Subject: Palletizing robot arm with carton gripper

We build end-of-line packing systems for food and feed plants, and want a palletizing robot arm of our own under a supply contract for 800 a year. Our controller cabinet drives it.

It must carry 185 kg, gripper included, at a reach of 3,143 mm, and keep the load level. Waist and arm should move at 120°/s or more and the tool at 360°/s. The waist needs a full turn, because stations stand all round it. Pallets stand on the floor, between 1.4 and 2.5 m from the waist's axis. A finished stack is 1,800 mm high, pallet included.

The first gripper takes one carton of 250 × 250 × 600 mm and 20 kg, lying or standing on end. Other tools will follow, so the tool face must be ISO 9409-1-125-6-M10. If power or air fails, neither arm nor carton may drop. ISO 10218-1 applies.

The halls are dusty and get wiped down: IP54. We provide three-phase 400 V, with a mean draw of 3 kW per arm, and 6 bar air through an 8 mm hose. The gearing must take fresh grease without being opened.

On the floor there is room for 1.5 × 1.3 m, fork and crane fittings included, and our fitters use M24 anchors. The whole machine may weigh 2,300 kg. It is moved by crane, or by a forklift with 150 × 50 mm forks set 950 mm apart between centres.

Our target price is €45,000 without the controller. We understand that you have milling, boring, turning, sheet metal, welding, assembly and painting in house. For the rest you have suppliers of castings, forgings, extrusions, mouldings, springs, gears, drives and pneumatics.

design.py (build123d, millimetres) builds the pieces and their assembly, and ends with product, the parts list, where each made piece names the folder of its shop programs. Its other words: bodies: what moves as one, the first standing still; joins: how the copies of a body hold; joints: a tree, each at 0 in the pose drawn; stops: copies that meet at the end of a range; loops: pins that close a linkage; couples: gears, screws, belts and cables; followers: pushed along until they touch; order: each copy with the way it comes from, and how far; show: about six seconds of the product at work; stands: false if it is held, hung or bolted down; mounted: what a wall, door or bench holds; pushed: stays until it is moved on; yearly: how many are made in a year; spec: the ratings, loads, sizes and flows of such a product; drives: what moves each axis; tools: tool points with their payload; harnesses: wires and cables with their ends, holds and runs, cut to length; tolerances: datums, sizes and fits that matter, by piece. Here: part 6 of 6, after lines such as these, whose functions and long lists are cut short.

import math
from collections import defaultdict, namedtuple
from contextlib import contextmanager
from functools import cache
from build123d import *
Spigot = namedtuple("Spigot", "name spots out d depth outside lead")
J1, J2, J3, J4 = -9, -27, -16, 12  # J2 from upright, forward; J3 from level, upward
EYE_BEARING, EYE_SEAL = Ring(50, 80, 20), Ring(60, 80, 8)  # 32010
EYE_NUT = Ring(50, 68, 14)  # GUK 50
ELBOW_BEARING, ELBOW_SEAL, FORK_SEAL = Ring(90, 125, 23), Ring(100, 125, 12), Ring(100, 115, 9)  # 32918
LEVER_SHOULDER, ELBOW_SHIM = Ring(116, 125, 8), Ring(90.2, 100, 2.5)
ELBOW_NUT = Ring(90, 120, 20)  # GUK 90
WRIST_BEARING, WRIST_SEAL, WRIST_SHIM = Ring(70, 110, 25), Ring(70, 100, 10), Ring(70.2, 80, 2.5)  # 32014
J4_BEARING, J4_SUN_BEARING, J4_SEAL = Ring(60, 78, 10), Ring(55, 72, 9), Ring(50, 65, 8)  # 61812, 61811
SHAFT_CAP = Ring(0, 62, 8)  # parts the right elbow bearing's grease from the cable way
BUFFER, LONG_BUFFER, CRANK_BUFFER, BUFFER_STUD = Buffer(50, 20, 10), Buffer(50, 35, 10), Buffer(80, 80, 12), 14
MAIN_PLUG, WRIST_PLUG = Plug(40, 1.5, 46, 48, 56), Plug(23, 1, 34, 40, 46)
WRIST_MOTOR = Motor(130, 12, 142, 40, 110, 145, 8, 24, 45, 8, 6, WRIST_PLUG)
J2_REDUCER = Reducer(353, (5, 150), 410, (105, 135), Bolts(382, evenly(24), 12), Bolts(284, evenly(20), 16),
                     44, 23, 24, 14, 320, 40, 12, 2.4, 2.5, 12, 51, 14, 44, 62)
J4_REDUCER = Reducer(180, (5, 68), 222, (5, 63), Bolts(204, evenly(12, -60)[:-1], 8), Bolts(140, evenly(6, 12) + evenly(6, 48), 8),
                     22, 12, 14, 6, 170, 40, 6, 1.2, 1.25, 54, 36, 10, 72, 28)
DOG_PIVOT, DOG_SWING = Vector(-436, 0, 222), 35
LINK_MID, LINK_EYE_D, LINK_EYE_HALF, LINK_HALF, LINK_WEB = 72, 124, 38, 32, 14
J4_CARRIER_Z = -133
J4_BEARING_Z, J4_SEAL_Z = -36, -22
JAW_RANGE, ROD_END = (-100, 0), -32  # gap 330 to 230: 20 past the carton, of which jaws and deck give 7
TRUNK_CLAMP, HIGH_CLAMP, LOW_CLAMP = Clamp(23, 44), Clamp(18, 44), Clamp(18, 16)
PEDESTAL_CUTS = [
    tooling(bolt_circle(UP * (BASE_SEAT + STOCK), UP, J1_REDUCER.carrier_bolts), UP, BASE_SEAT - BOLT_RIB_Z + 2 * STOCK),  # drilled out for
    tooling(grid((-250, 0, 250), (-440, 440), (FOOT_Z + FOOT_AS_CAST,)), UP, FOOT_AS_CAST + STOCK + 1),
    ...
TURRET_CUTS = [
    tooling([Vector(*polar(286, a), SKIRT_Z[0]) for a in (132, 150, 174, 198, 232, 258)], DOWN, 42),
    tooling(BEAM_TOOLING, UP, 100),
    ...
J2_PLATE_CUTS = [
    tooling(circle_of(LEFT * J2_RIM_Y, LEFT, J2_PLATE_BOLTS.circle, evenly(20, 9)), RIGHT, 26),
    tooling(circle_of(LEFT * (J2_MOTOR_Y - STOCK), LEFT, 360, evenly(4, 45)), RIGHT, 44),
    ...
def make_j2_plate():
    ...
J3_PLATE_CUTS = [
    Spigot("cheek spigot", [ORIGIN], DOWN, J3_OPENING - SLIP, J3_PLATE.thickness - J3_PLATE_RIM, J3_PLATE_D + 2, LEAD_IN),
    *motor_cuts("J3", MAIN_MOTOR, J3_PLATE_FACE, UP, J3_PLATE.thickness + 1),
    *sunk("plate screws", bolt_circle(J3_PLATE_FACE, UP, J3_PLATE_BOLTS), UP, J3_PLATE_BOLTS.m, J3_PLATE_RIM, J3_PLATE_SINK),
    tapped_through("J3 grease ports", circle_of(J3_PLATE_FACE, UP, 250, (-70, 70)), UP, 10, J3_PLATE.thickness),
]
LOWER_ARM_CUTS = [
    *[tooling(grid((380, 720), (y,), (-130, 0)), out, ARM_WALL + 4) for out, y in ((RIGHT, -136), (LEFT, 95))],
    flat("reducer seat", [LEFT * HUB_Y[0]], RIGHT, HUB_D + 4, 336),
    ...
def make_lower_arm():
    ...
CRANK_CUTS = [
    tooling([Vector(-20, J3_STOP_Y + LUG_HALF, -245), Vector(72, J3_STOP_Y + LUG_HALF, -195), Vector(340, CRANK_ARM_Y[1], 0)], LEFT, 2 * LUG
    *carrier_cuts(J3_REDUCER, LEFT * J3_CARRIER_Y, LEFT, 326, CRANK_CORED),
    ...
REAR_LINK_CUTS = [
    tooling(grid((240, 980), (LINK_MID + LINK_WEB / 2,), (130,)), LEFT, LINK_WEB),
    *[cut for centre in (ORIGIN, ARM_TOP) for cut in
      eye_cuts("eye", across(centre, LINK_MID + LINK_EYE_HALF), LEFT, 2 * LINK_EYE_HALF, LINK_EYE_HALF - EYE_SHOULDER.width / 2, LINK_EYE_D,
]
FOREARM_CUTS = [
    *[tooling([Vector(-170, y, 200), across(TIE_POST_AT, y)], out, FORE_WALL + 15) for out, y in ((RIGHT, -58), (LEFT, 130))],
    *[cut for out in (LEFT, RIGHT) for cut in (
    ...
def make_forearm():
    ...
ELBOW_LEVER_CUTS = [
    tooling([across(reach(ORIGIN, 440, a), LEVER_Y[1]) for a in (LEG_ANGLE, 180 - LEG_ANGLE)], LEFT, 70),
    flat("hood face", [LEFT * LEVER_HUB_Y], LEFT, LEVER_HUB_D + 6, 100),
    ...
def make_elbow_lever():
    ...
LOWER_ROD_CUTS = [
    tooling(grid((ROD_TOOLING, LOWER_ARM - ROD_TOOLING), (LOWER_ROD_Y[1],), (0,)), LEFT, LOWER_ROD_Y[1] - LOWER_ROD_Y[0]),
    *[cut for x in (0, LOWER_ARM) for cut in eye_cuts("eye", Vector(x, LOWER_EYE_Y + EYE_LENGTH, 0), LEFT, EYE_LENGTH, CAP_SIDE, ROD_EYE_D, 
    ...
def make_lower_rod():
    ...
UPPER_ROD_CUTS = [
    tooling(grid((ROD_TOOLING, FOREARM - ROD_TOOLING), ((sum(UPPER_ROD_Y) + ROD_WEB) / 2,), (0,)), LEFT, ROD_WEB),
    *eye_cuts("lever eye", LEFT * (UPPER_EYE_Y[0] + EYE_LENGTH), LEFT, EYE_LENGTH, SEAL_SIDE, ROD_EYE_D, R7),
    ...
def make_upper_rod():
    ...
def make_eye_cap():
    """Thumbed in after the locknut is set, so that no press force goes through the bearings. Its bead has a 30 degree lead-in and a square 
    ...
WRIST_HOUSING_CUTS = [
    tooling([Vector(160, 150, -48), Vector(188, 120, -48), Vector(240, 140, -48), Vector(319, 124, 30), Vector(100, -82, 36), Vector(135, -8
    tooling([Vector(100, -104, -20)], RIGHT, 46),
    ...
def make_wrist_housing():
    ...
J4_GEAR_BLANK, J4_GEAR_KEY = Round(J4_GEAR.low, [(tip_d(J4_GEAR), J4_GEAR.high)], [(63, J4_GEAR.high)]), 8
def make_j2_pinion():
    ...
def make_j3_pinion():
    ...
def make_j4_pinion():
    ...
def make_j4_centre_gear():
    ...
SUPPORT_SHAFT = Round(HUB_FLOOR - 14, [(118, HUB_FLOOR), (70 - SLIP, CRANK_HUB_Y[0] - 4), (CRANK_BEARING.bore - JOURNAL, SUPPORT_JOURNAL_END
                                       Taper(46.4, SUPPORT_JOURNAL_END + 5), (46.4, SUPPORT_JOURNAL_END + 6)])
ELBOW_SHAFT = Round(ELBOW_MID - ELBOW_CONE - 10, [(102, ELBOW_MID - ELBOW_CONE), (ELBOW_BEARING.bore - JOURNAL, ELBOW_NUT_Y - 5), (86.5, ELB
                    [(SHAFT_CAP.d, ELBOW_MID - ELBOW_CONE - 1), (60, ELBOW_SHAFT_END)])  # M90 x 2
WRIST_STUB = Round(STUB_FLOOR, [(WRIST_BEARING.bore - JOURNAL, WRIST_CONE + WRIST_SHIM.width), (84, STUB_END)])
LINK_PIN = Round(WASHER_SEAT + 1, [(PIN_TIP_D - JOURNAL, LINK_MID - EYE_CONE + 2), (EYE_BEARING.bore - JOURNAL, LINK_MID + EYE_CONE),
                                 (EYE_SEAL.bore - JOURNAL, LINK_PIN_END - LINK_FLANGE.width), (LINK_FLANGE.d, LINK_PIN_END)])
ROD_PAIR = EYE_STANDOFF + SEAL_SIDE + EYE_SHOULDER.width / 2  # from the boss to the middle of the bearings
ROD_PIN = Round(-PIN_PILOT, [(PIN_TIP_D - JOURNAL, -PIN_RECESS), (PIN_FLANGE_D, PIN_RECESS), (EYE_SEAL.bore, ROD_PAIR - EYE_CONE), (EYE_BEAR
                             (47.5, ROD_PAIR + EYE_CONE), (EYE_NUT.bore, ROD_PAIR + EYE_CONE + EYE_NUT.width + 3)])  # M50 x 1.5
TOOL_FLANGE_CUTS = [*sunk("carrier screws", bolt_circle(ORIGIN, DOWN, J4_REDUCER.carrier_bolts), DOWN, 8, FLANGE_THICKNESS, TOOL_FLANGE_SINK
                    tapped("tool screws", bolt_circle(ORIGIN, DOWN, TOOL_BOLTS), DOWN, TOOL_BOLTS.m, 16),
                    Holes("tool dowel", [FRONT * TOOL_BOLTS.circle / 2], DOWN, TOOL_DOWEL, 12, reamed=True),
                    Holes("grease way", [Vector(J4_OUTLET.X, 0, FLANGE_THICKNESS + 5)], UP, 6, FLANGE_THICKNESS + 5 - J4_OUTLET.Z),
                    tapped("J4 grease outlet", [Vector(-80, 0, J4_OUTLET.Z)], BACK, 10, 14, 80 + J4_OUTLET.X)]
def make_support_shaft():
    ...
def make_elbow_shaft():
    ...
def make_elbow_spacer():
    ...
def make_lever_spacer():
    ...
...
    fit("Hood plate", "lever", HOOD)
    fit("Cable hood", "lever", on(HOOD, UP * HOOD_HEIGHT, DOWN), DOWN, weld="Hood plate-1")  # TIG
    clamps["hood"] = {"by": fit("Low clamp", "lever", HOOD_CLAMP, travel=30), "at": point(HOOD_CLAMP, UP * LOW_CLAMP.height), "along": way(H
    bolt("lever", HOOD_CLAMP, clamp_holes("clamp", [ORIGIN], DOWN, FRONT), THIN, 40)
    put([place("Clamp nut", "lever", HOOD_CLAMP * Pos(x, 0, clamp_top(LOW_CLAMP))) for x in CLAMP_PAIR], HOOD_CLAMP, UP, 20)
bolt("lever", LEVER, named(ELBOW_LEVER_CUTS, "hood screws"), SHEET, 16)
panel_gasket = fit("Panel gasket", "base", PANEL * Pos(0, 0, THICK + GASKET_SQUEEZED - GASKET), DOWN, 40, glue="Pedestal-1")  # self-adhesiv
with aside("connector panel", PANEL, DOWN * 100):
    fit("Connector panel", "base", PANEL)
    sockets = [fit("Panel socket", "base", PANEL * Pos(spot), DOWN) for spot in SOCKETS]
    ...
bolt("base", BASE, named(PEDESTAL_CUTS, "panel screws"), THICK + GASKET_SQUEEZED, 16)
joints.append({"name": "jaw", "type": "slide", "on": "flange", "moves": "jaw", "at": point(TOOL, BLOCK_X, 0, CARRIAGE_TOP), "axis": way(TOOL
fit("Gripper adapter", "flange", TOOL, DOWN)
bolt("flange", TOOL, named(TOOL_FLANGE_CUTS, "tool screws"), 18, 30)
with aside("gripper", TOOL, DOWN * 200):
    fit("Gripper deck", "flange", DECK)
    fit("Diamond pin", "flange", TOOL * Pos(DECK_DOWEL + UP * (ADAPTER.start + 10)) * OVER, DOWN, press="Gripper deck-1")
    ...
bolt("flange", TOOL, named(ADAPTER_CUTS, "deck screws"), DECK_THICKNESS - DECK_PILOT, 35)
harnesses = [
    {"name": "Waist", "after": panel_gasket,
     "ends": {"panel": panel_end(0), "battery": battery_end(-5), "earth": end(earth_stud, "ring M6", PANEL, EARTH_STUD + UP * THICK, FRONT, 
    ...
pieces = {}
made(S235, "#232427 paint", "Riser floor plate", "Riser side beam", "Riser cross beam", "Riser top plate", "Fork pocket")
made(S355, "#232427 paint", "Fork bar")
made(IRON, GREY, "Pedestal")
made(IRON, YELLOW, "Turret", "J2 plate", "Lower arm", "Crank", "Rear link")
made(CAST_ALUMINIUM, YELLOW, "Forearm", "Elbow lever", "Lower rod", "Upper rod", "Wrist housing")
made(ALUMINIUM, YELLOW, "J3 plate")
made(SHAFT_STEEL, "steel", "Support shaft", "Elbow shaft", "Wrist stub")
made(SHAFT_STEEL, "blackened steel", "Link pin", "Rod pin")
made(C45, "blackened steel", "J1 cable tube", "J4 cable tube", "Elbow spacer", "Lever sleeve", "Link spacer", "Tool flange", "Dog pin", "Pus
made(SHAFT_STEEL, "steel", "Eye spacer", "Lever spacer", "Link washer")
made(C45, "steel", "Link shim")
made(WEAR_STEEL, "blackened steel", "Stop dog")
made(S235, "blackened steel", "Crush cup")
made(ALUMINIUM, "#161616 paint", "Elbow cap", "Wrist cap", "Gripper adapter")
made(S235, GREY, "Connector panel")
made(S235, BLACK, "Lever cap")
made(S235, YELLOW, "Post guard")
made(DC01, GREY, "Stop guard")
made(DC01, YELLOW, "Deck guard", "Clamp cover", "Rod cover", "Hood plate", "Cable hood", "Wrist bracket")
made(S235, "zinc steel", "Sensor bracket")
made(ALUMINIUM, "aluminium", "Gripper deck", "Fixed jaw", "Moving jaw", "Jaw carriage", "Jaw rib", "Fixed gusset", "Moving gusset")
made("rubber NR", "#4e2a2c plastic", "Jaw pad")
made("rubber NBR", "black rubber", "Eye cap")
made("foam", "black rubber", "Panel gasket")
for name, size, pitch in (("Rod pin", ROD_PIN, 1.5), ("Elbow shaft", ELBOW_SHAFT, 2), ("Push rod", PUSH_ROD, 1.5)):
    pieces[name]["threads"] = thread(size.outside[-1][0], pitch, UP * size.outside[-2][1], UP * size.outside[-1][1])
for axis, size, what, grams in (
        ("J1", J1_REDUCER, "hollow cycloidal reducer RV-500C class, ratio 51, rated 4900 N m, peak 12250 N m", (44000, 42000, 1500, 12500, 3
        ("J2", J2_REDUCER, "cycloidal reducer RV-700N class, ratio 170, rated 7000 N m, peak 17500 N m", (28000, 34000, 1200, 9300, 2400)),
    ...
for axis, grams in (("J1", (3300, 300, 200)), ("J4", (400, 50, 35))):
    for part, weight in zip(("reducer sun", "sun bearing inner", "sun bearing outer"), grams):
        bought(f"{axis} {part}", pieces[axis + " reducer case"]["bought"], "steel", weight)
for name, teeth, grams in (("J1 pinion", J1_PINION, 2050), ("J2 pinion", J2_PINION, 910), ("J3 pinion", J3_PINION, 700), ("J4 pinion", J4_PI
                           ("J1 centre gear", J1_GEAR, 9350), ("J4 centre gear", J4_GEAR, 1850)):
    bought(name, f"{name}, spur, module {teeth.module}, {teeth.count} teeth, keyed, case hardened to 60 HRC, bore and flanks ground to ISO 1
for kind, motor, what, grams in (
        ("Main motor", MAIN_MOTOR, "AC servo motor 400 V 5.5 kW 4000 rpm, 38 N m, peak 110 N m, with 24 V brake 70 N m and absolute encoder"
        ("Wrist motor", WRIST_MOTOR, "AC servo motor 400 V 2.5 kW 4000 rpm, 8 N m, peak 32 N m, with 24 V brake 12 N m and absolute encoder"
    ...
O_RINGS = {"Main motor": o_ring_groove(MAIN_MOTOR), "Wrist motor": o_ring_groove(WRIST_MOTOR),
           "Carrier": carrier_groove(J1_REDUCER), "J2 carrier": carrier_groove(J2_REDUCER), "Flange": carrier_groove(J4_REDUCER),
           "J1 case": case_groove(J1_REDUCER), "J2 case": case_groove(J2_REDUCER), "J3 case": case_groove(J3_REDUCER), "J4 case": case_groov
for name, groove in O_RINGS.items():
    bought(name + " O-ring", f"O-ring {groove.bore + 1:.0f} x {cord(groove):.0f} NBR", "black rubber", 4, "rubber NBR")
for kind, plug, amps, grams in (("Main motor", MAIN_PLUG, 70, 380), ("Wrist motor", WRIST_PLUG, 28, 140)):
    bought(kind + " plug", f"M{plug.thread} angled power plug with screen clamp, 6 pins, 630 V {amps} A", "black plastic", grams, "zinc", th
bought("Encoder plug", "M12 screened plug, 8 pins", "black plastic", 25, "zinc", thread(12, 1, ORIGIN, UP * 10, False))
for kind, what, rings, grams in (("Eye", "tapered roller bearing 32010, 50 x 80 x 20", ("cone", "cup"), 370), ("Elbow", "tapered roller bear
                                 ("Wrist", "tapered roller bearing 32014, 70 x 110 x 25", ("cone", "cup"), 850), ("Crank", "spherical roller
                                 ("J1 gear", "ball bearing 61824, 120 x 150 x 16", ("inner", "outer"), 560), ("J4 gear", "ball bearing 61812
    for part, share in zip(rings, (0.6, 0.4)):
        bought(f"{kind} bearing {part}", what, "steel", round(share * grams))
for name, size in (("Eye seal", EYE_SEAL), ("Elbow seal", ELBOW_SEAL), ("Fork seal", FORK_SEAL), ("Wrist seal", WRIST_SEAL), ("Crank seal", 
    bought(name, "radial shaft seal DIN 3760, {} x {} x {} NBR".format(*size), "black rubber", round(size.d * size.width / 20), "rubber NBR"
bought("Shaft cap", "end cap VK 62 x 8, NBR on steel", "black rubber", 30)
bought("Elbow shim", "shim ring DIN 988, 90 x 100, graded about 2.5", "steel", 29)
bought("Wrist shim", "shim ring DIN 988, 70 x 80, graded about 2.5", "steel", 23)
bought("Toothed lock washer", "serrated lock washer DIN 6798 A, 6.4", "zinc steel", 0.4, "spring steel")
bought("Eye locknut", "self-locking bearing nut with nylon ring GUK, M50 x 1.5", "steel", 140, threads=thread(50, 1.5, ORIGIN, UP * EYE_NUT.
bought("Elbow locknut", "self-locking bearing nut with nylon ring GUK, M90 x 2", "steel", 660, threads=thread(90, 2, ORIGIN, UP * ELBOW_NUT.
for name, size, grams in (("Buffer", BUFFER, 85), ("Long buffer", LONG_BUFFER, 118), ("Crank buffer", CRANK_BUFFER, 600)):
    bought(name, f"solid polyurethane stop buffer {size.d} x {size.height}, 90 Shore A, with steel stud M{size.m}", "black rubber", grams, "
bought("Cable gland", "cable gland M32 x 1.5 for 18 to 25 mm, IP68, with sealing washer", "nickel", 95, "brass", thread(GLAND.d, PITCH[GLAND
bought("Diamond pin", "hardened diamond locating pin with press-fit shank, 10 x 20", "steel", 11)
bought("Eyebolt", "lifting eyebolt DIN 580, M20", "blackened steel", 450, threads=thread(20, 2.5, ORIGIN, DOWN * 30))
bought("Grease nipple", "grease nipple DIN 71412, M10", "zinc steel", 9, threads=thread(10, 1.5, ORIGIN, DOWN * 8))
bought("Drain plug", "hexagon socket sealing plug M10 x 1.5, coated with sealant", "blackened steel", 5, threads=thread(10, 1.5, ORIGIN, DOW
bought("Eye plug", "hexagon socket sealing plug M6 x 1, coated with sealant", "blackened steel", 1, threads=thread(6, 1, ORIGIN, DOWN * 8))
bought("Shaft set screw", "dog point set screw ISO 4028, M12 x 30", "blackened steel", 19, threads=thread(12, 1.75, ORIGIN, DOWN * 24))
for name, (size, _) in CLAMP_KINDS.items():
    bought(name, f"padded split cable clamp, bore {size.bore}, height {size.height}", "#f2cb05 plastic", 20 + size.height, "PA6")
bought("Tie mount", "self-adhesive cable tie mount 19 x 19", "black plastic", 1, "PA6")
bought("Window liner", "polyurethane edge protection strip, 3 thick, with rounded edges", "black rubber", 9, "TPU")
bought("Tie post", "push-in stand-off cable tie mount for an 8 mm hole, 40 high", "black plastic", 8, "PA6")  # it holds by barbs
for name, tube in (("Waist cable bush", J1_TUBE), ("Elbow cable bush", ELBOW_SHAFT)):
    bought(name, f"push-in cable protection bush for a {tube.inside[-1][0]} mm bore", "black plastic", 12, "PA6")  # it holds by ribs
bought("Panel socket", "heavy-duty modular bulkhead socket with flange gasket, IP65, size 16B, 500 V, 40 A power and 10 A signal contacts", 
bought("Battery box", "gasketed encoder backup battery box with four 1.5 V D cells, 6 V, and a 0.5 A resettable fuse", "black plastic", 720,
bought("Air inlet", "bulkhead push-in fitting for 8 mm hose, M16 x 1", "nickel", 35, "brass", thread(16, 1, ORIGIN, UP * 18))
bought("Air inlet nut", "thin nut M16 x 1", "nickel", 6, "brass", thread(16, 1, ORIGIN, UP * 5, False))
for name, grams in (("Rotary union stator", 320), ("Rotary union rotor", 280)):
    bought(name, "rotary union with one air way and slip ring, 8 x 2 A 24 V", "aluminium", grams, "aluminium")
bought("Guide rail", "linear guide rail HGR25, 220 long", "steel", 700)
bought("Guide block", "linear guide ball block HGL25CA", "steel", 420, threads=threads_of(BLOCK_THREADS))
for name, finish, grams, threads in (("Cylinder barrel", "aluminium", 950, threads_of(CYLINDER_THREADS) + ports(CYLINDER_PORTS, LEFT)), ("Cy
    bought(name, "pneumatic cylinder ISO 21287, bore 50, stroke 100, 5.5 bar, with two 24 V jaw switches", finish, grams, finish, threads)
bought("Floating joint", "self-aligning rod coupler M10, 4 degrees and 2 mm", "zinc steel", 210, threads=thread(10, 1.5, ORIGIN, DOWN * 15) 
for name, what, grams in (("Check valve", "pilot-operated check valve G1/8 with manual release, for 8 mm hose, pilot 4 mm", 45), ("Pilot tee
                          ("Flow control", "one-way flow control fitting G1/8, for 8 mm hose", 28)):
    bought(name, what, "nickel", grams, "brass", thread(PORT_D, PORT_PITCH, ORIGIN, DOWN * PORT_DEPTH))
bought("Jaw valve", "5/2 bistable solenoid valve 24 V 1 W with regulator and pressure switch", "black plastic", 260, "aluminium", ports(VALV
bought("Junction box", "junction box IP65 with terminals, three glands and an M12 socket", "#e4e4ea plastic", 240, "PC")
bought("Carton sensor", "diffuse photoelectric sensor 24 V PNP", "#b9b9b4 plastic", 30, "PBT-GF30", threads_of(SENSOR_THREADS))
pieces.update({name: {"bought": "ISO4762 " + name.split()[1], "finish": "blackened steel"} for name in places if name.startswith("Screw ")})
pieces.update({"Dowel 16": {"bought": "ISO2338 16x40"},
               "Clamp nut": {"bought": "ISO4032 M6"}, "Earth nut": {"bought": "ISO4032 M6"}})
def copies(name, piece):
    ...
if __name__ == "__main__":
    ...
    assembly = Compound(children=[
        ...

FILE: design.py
        *copies("Eye spacer", make_eye_spacer()),  # Eye spacer
        *copies("Eye seal", lip_seal(EYE_SEAL)),  # Eye seal
        *copies("Link spacer", make_link_spacer()),  # Link spacer
        *copies("Link shim", make_link_shim()),  # Link shim
        *copies("Link pin", make_link_pin()),  # Link pin
        *copies("Link washer", make_link_washer()),  # Link washer
        *copies("Lower arm", make_lower_arm()),  # Lower arm
        *copies("Fork seal", lip_seal(FORK_SEAL)),  # Fork seal
        *copies("Long buffer", buffer(LONG_BUFFER)),  # Long buffer
        *copies("Support shaft", make_support_shaft()),  # Support shaft
        *copies("J2 reducer carrier", reducer_carrier(J2_REDUCER)),  # J2 reducer carrier
        *copies("J2 reducer case", reducer_case(J2_REDUCER, J2_CASE_CUTS)),  # J2 reducer case
        *copies("J2 reducer bearing", reducer_bearing(J2_REDUCER)),  # J2 reducer bearing
        *copies("J2 reducer planet", reducer_planet(J2_REDUCER)),  # J2 reducer planet
        *copies("J2 reducer disc", reducer_disc(J2_REDUCER)),  # J2 reducer disc
        *copies("J2 case O-ring", o_ring(O_RINGS["J2 case"])),  # J2 case O-ring
        *copies("J2 carrier O-ring", o_ring(O_RINGS["J2 carrier"])),  # J2 carrier O-ring
        *copies("J2 plate", make_j2_plate()),  # J2 plate
        *copies("J2 pinion", make_j2_pinion()),  # J2 pinion
        *copies("J3 pinion", make_j3_pinion()),  # J3 pinion
        *copies("Forearm", make_forearm()),  # Forearm
        *copies("Tie post", make_tie_post()),  # Tie post
        *copies("Elbow spacer", make_elbow_spacer()),  # Elbow spacer
        *copies("Elbow shim", ring(ELBOW_SHIM)),  # Elbow shim
        *copies("Elbow bearing cone", cone(ELBOW_BEARING)),  # Elbow bearing cone
        *copies("Elbow bearing cup", cup(ELBOW_BEARING)),  # Elbow bearing cup
        *copies("Elbow shaft", make_elbow_shaft()),  # Elbow shaft
        *copies("Window liner", make_window_liner()),  # Window liner
        *copies("Shaft cap", end_cap(SHAFT_CAP)),  # Shaft cap
        *copies("Shaft set screw", make_shaft_set_screw()),  # Shaft set screw
        *copies("Elbow cap", make_elbow_cap()),  # Elbow cap
        *copies("Elbow seal", lip_seal(ELBOW_SEAL)),  # Elbow seal
        *copies("Wrist housing", make_wrist_housing()),  # Wrist housing
        *copies("J4 seal", lip_seal(J4_SEAL)),  # J4 seal
        *copies("Wrist seal", lip_seal(WRIST_SEAL)),  # Wrist seal
        *copies("J4 reducer carrier", reducer_carrier(J4_REDUCER, J4_SUN_BEARING)),  # J4 reducer carrier
        *copies("J4 reducer case", reducer_case(J4_REDUCER, J4_CASE_CUTS)),  # J4 reducer case
        *copies("J4 reducer bearing", reducer_bearing(J4_REDUCER)),  # J4 reducer bearing
        *copies("J4 reducer planet", reducer_planet(J4_REDUCER)),  # J4 reducer planet
        *copies("J4 reducer disc", reducer_disc(J4_REDUCER)),  # J4 reducer disc
        *copies("J4 reducer sun", reducer_sun(J4_REDUCER, J4_CARRIER_Z, J4_GEAR_BLANK, J4_GEAR_KEY, (J4_BEARING_Z, J4_BEARING), J4_SUN_BEARING, J4_SEAL)),  # J4 reducer sun
        *copies("J4 sun bearing inner", race(J4_SUN_BEARING, outer=False)),  # J4 sun bearing inner
        *copies("J4 sun bearing outer", race(J4_SUN_BEARING, outer=True)),  # J4 sun bearing outer
        *copies("J4 case O-ring", o_ring(O_RINGS["J4 case"])),  # J4 case O-ring
        *copies("Flange O-ring", o_ring(O_RINGS["Flange"])),  # Flange O-ring
        *copies("J4 centre gear", make_j4_centre_gear()),  # J4 centre gear
        *copies("J4 gear bearing inner", race(J4_BEARING, outer=False)),  # J4 gear bearing inner
        *copies("J4 gear bearing outer", race(J4_BEARING, outer=True)),  # J4 gear bearing outer
        *copies("Tool flange", make_tool_flange()),  # Tool flange
        *copies("J4 cable tube", make_j4_cable_tube()),  # J4 cable tube
        *copies("Rotary union stator", make_rotary_union_stator()),  # Rotary union stator
        *copies("Rotary union rotor", make_rotary_union_rotor()),  # Rotary union rotor
        *copies("Wrist motor rotor", motor_rotor(WRIST_MOTOR)),  # Wrist motor rotor
        *copies("Wrist motor stator", motor_stator(WRIST_MOTOR)),  # Wrist motor stator
        *copies("Wrist motor winding", motor_winding(WRIST_MOTOR)),  # Wrist motor winding
        *copies("Wrist motor brake", motor_brake(WRIST_MOTOR)),  # Wrist motor brake
        *copies("Wrist motor encoder", motor_encoder(WRIST_MOTOR)),  # Wrist motor encoder
        *copies("Wrist motor cap", motor_cap(WRIST_MOTOR)),  # Wrist motor cap
        *copies("Wrist motor O-ring", o_ring(O_RINGS["Wrist motor"])),  # Wrist motor O-ring
        *copies("J4 pinion", make_j4_pinion()),  # J4 pinion
        *copies("Wrist motor plug", power_plug(WRIST_PLUG)),  # Wrist motor plug
        *copies("Low clamp", cable_clamp(LOW_CLAMP)),  # Low clamp
        *copies("Wrist bracket", make_wrist_bracket()),  # Wrist bracket
        *copies("Wrist bearing cone", cone(WRIST_BEARING)),  # Wrist bearing cone
        *copies("Wrist bearing cup", cup(WRIST_BEARING)),  # Wrist bearing cup
        *copies("Wrist shim", ring(WRIST_SHIM)),  # Wrist shim
        *copies("Wrist stub", make_wrist_stub()),  # Wrist stub
        *copies("Wrist cap", make_wrist_cap()),  # Wrist cap
        *copies("Upper rod", make_upper_rod()),  # Upper rod
        *copies("Elbow lever", make_elbow_lever()),  # Elbow lever
        *copies("Lever spacer", make_lever_spacer()),  # Lever spacer
        *copies("Lever cap", make_lever_cap()),  # Lever cap
        *copies("Lever sleeve", make_lever_sleeve()),  # Lever sleeve
        *copies("Elbow locknut", locknut(ELBOW_NUT)),  # Elbow locknut
        *copies("Elbow cable bush", cable_bush(ELBOW_SHAFT)),  # Elbow cable bush
        *copies("Lower rod", make_lower_rod()),  # Lower rod
        *copies("Eye plug", set_screw(6, 8)),  # Eye plug
        *copies("Eye locknut", locknut(EYE_NUT)),  # Eye locknut
        *copies("Eye cap", make_eye_cap()),  # Eye cap
        *copies("Guard post", make_guard_post()),  # Guard post
        *copies("High clamp", cable_clamp(HIGH_CLAMP)),  # High clamp
        *copies("Post guard", make_post_guard()),  # Post guard
        *copies("Clamp cover", make_clamp_cover()),  # Clamp cover
        *copies("Rod cover", make_rod_cover()),  # Rod cover
        *copies("Hood plate", make_hood_plate()),  # Hood plate
        *copies("Cable hood", make_cable_hood()),  # Cable hood
        *copies("Clamp nut", hexagon(10, 0, 5.2, 6)),  # Clamp nut
        *copies("Panel gasket", make_panel_gasket()),  # Panel gasket
        *copies("Connector panel", make_connector_panel()),  # Connector panel
        *copies("Panel socket", make_panel_socket()),  # Panel socket
        *copies("Battery box", make_battery_box()),  # Battery box
        *copies("Toothed lock washer", ring(EARTH_WASHER)),  # Toothed lock washer
        *copies("Earth nut", hexagon(10, 0, 5.2, 6)),  # Earth nut
        *copies("Air inlet", make_air_inlet()),  # Air inlet
        *copies("Air inlet nut", hexagon(19, 0, 5, 16)),  # Air inlet nut
        *copies("Diamond pin", make_diamond_pin()),  # Diamond pin
        *copies("Gripper adapter", make_gripper_adapter()),  # Gripper adapter
        *copies("Gripper deck", make_gripper_deck()),  # Gripper deck
        *copies("Guide rail", make_guide_rail()),  # Guide rail
        *copies("Guide block", make_guide_block()),  # Guide block
        *copies("Moving jaw", make_moving_jaw()),  # Moving jaw
        *copies("Jaw rib", make_jaw_rib()),  # Jaw rib
        *copies("Jaw carriage", make_jaw_carriage()),  # Jaw carriage
        *copies("Moving gusset", make_moving_gusset()),  # Moving gusset
        *copies("Jaw pad", make_jaw_pad()),  # Jaw pad
        *copies("Fixed jaw", make_fixed_jaw()),  # Fixed jaw
        *copies("Cylinder barrel", make_cylinder_barrel()),  # Cylinder barrel
        *copies("Cylinder rod", make_cylinder_rod()),  # Cylinder rod
        *copies("Push rod", make_push_rod()),  # Push rod
        *copies("Floating joint", make_floating_joint()),  # Floating joint
        *copies("Check valve", air_fitting(18)),  # Check valve
        *copies("Pilot tee", air_fitting(13)),  # Pilot tee
        *copies("Fixed gusset", make_fixed_gusset()),  # Fixed gusset
        *copies("Sensor bracket", make_sensor_bracket()),  # Sensor bracket
        *copies("Carton sensor", make_carton_sensor()),  # Carton sensor
        *copies("Jaw valve", make_jaw_valve()),  # Jaw valve
        *copies("Flow control", air_fitting(14)),  # Flow control
        *copies("Junction box", make_junction_box()),  # Junction box
        *copies("Tie mount", make_tie_mount()),  # Tie mount
        *copies("Screw M4x8", cap_screw(4, 8)),  # Screw M4x8
        *copies("Screw M4x12", cap_screw(4, 12)),  # Screw M4x12
        *copies("Screw M4x40", cap_screw(4, 40)),  # Screw M4x40
        *copies("Screw M5x16", cap_screw(5, 16)),  # Screw M5x16
        *copies("Screw M6x12", cap_screw(6, 12)),  # Screw M6x12
        *copies("Screw M6x16", cap_screw(6, 16)),  # Screw M6x16
        *copies("Screw M6x20", cap_screw(6, 20)),  # Screw M6x20
        *copies("Screw M6x25", cap_screw(6, 25)),  # Screw M6x25
        *copies("Screw M6x30", cap_screw(6, 30)),  # Screw M6x30
        *copies("Screw M6x35", cap_screw(6, 35)),  # Screw M6x35
        *copies("Screw M6x40", cap_screw(6, 40)),  # Screw M6x40
        *copies("Screw M6x50", cap_screw(6, 50)),  # Screw M6x50
        *copies("Screw M6x70", cap_screw(6, 70)),  # Screw M6x70
        *copies("Screw M6x80", cap_screw(6, 80)),  # Screw M6x80
        *copies("Screw M8x20", cap_screw(8, 20)),  # Screw M8x20
        *copies("Screw M8x25", cap_screw(8, 25)),  # Screw M8x25
        *copies("Screw M8x30", cap_screw(8, 30)),  # Screw M8x30
        *copies("Screw M8x35", cap_screw(8, 35)),  # Screw M8x35
        *copies("Screw M8x50", cap_screw(8, 50)),  # Screw M8x50
        *copies("Screw M8x60", cap_screw(8, 60)),  # Screw M8x60
        *copies("Screw M8x100", cap_screw(8, 100)),  # Screw M8x100
        *copies("Screw M8x130", cap_screw(8, 130)),  # Screw M8x130
        *copies("Screw M10x30", cap_screw(10, 30)),  # Screw M10x30
        *copies("Screw M10x90", cap_screw(10, 90)),  # Screw M10x90
        *copies("Screw M12x35", cap_screw(12, 35)),  # Screw M12x35
        *copies("Screw M12x50", cap_screw(12, 50)),  # Screw M12x50
        *copies("Screw M16x35", cap_screw(16, 35)),  # Screw M16x35
        *copies("Screw M16x40", cap_screw(16, 40)),  # Screw M16x40
        *copies("Screw M16x45", cap_screw(16, 45)),  # Screw M16x45
        *copies("Screw M16x60", cap_screw(16, 60)),  # Screw M16x60
        *copies("Screw M16x90", cap_screw(16, 90)),  # Screw M16x90
        *copies("Screw M16x100", cap_screw(16, 100)),  # Screw M16x100
        *copies("Screw M20x60", cap_screw(20, 60)),  # Screw M20x60
    ])


def held_close(cuts, **more):
    """Every seat, spigot and dowel hole of a piece. A paired cup seat is finished in one holding with its mate, and is coaxial with it."""
    fits = [cut for cut in cuts if getattr(cut, "reamed", False) or getattr(cut, "lead", 0)]
    return {"general": "ISO 2768-mK", "features": [{"at": list(spot - cut.out * (cut.depth / 2 if getattr(cut, "paired", False) else 2)), "d": cut.d,
                                                    "size": "h8" if isinstance(cut, Spigot) else "H7" if cut.d < 200 else "H8",
                                                    **({"position": 0.05, "coaxiality": 0.01} if getattr(cut, "paired", False) else more)} for cut in fits for spot in cut.spots]}


def journals(size, *steps):
    """The steps of a turned piece that slide into bearings and pilots."""
    return {"general": "ISO 2768-mK", "features": [{"at": [size.outside[k][0] / 2, 0, size.outside[k][1] - 5], "size": "h6"} for k in steps]}


def pose(j1, j2, j3, j4):
    return {"J1": j1 - J1, "J2": j2 - J2, "J3": j3 - J3, "J4": j4 - J4}


product = {
    "name": "Four-axis palletizing robot arm, 185 kg, with carton gripper",
    "yearly": 800,
    "pieces": pieces,

    "bodies": bodies,
    "joins": joins,
    "joints": joints,
    "couples": couples,
    "loops": [{"between": [first, second], "at": point(pin), "axis": way(pin)} for first, second, pin in (
        ("rear link", "forearm", LINK_PINS[1][0] * Pos(0, 0, LINK_MID)), ("lower rod", "lever", REAR_PIN * Pos(0, 0, ROD_PAIR)), ("upper rod", "wrist", HORN_PIN * Pos(0, 0, ROD_PAIR)))],
    "followers": [{"joint": "stop dog", "between": ["Stop dog-1", "Turret-1"], "pushed": True}],
    "stops": [{"joint": "jaw", "at": end, "between": cylinder[::-1]} for end in JAW_RANGE]
             + [{"joint": "stop dog", "at": end, "between": ["Stop dog-1", pin]} for end, pin in zip((-DOG_SWING, DOG_SWING), dog_stops)],
    # With 185 kg on the flange, gripper included, J2 holds 5,290 N m at most and J3 2,980; the jaw closes with 907 N at 5.5 bar.
    "drives": [{"joint": "J1", "by": motors["J1"]["by"], "rated": 4800, "peak": 12000, "speed": 145, "brake": True},
               {"joint": "J2", "by": motors["J2"]["by"], "rated": 5500, "peak": 15500, "speed": 140, "brake": True},
               {"joint": "J3", "by": motors["J3"]["by"], "rated": 4900, "peak": 12000, "speed": 140, "brake": True},
               {"joint": "J4", "by": motors["J4"]["by"], "rated": 370, "peak": 1200, "speed": 420, "brake": True},
               {"joint": "jaw", "by": cylinder, "rated": 900, "peak": 900, "speed": 250}],
    "tools": [{"on": "Tool flange-1", "at": point(TOOL), "payload_kg": 185}],
    "tolerances": {**{name: held_close(cuts, position=0.1) for name, cuts in (
                       ("Crank", CRANK_CUTS), ("Rear link", REAR_LINK_CUTS), ("Elbow lever", ELBOW_LEVER_CUTS),
                       ("Lower rod", LOWER_ROD_CUTS), ("Upper rod", UPPER_ROD_CUTS), ("Wrist housing", WRIST_HOUSING_CUTS))},
                   # The seats of the three long castings lie far apart, and are cut in several set-ups.
                   "Turret": held_close(TURRET_CUTS, position=0.15), "Lower arm": held_close(LOWER_ARM_CUTS, position=0.2), "Forearm": held_close(FOREARM_CUTS, position=0.2),
                   "Tool flange": held_close(TOOL_FLANGE_CUTS, position=0.02), "Gripper adapter": held_close(ADAPTER_CUTS, position=0.02), "Gripper deck": held_close(GRIPPER_DECK_CUTS, position=0.02),
                   "Pedestal": held_close(PEDESTAL_CUTS), "J2 plate": held_close(J2_PLATE_CUTS), "J3 plate": held_close(J3_PLATE_CUTS),
                   "Support shaft": journals(SUPPORT_SHAFT, 1, 2), "Elbow shaft": journals(ELBOW_SHAFT, 1), "Wrist stub": journals(WRIST_STUB, 0),
                   "Link pin": journals(LINK_PIN, 0, 1, 2), "Rod pin": journals(ROD_PIN, 0, 3),
                   "together": [["Riser top plate", "Pedestal"], ["J2 plate", "Turret"]]},
    "harnesses": harnesses,
    "order": order[0],
    "show": [{"move": pose(J1, 22, -42, 12), "seconds": 1.1},
             {"move": {"jaw": -80}, "seconds": 0.5},
             {"move": pose(J1, 0, -12, 12), "seconds": 0.8},
             {"move": pose(-105, 25, -20, 195), "seconds": 1.3},
             {"move": pose(-105, 52, -48, 195), "seconds": 0.8},
             {"move": {"jaw": 0}, "seconds": 0.5},
             {"move": pose(-105, 20, -15, 195), "seconds": 0.7},
             {"move": pose(J1, J2, J3, J4), "seconds": 1.3}],
    "stands": False,
    "mounted": [floor_plate],  # by eight M24 anchors, which belong to the floor
    "spec": {"grams": 1980000, "volts": 400, "watts": 3000, "ip": 54, "mates": [["Tool flange-1", "PCD 125"]]},
}
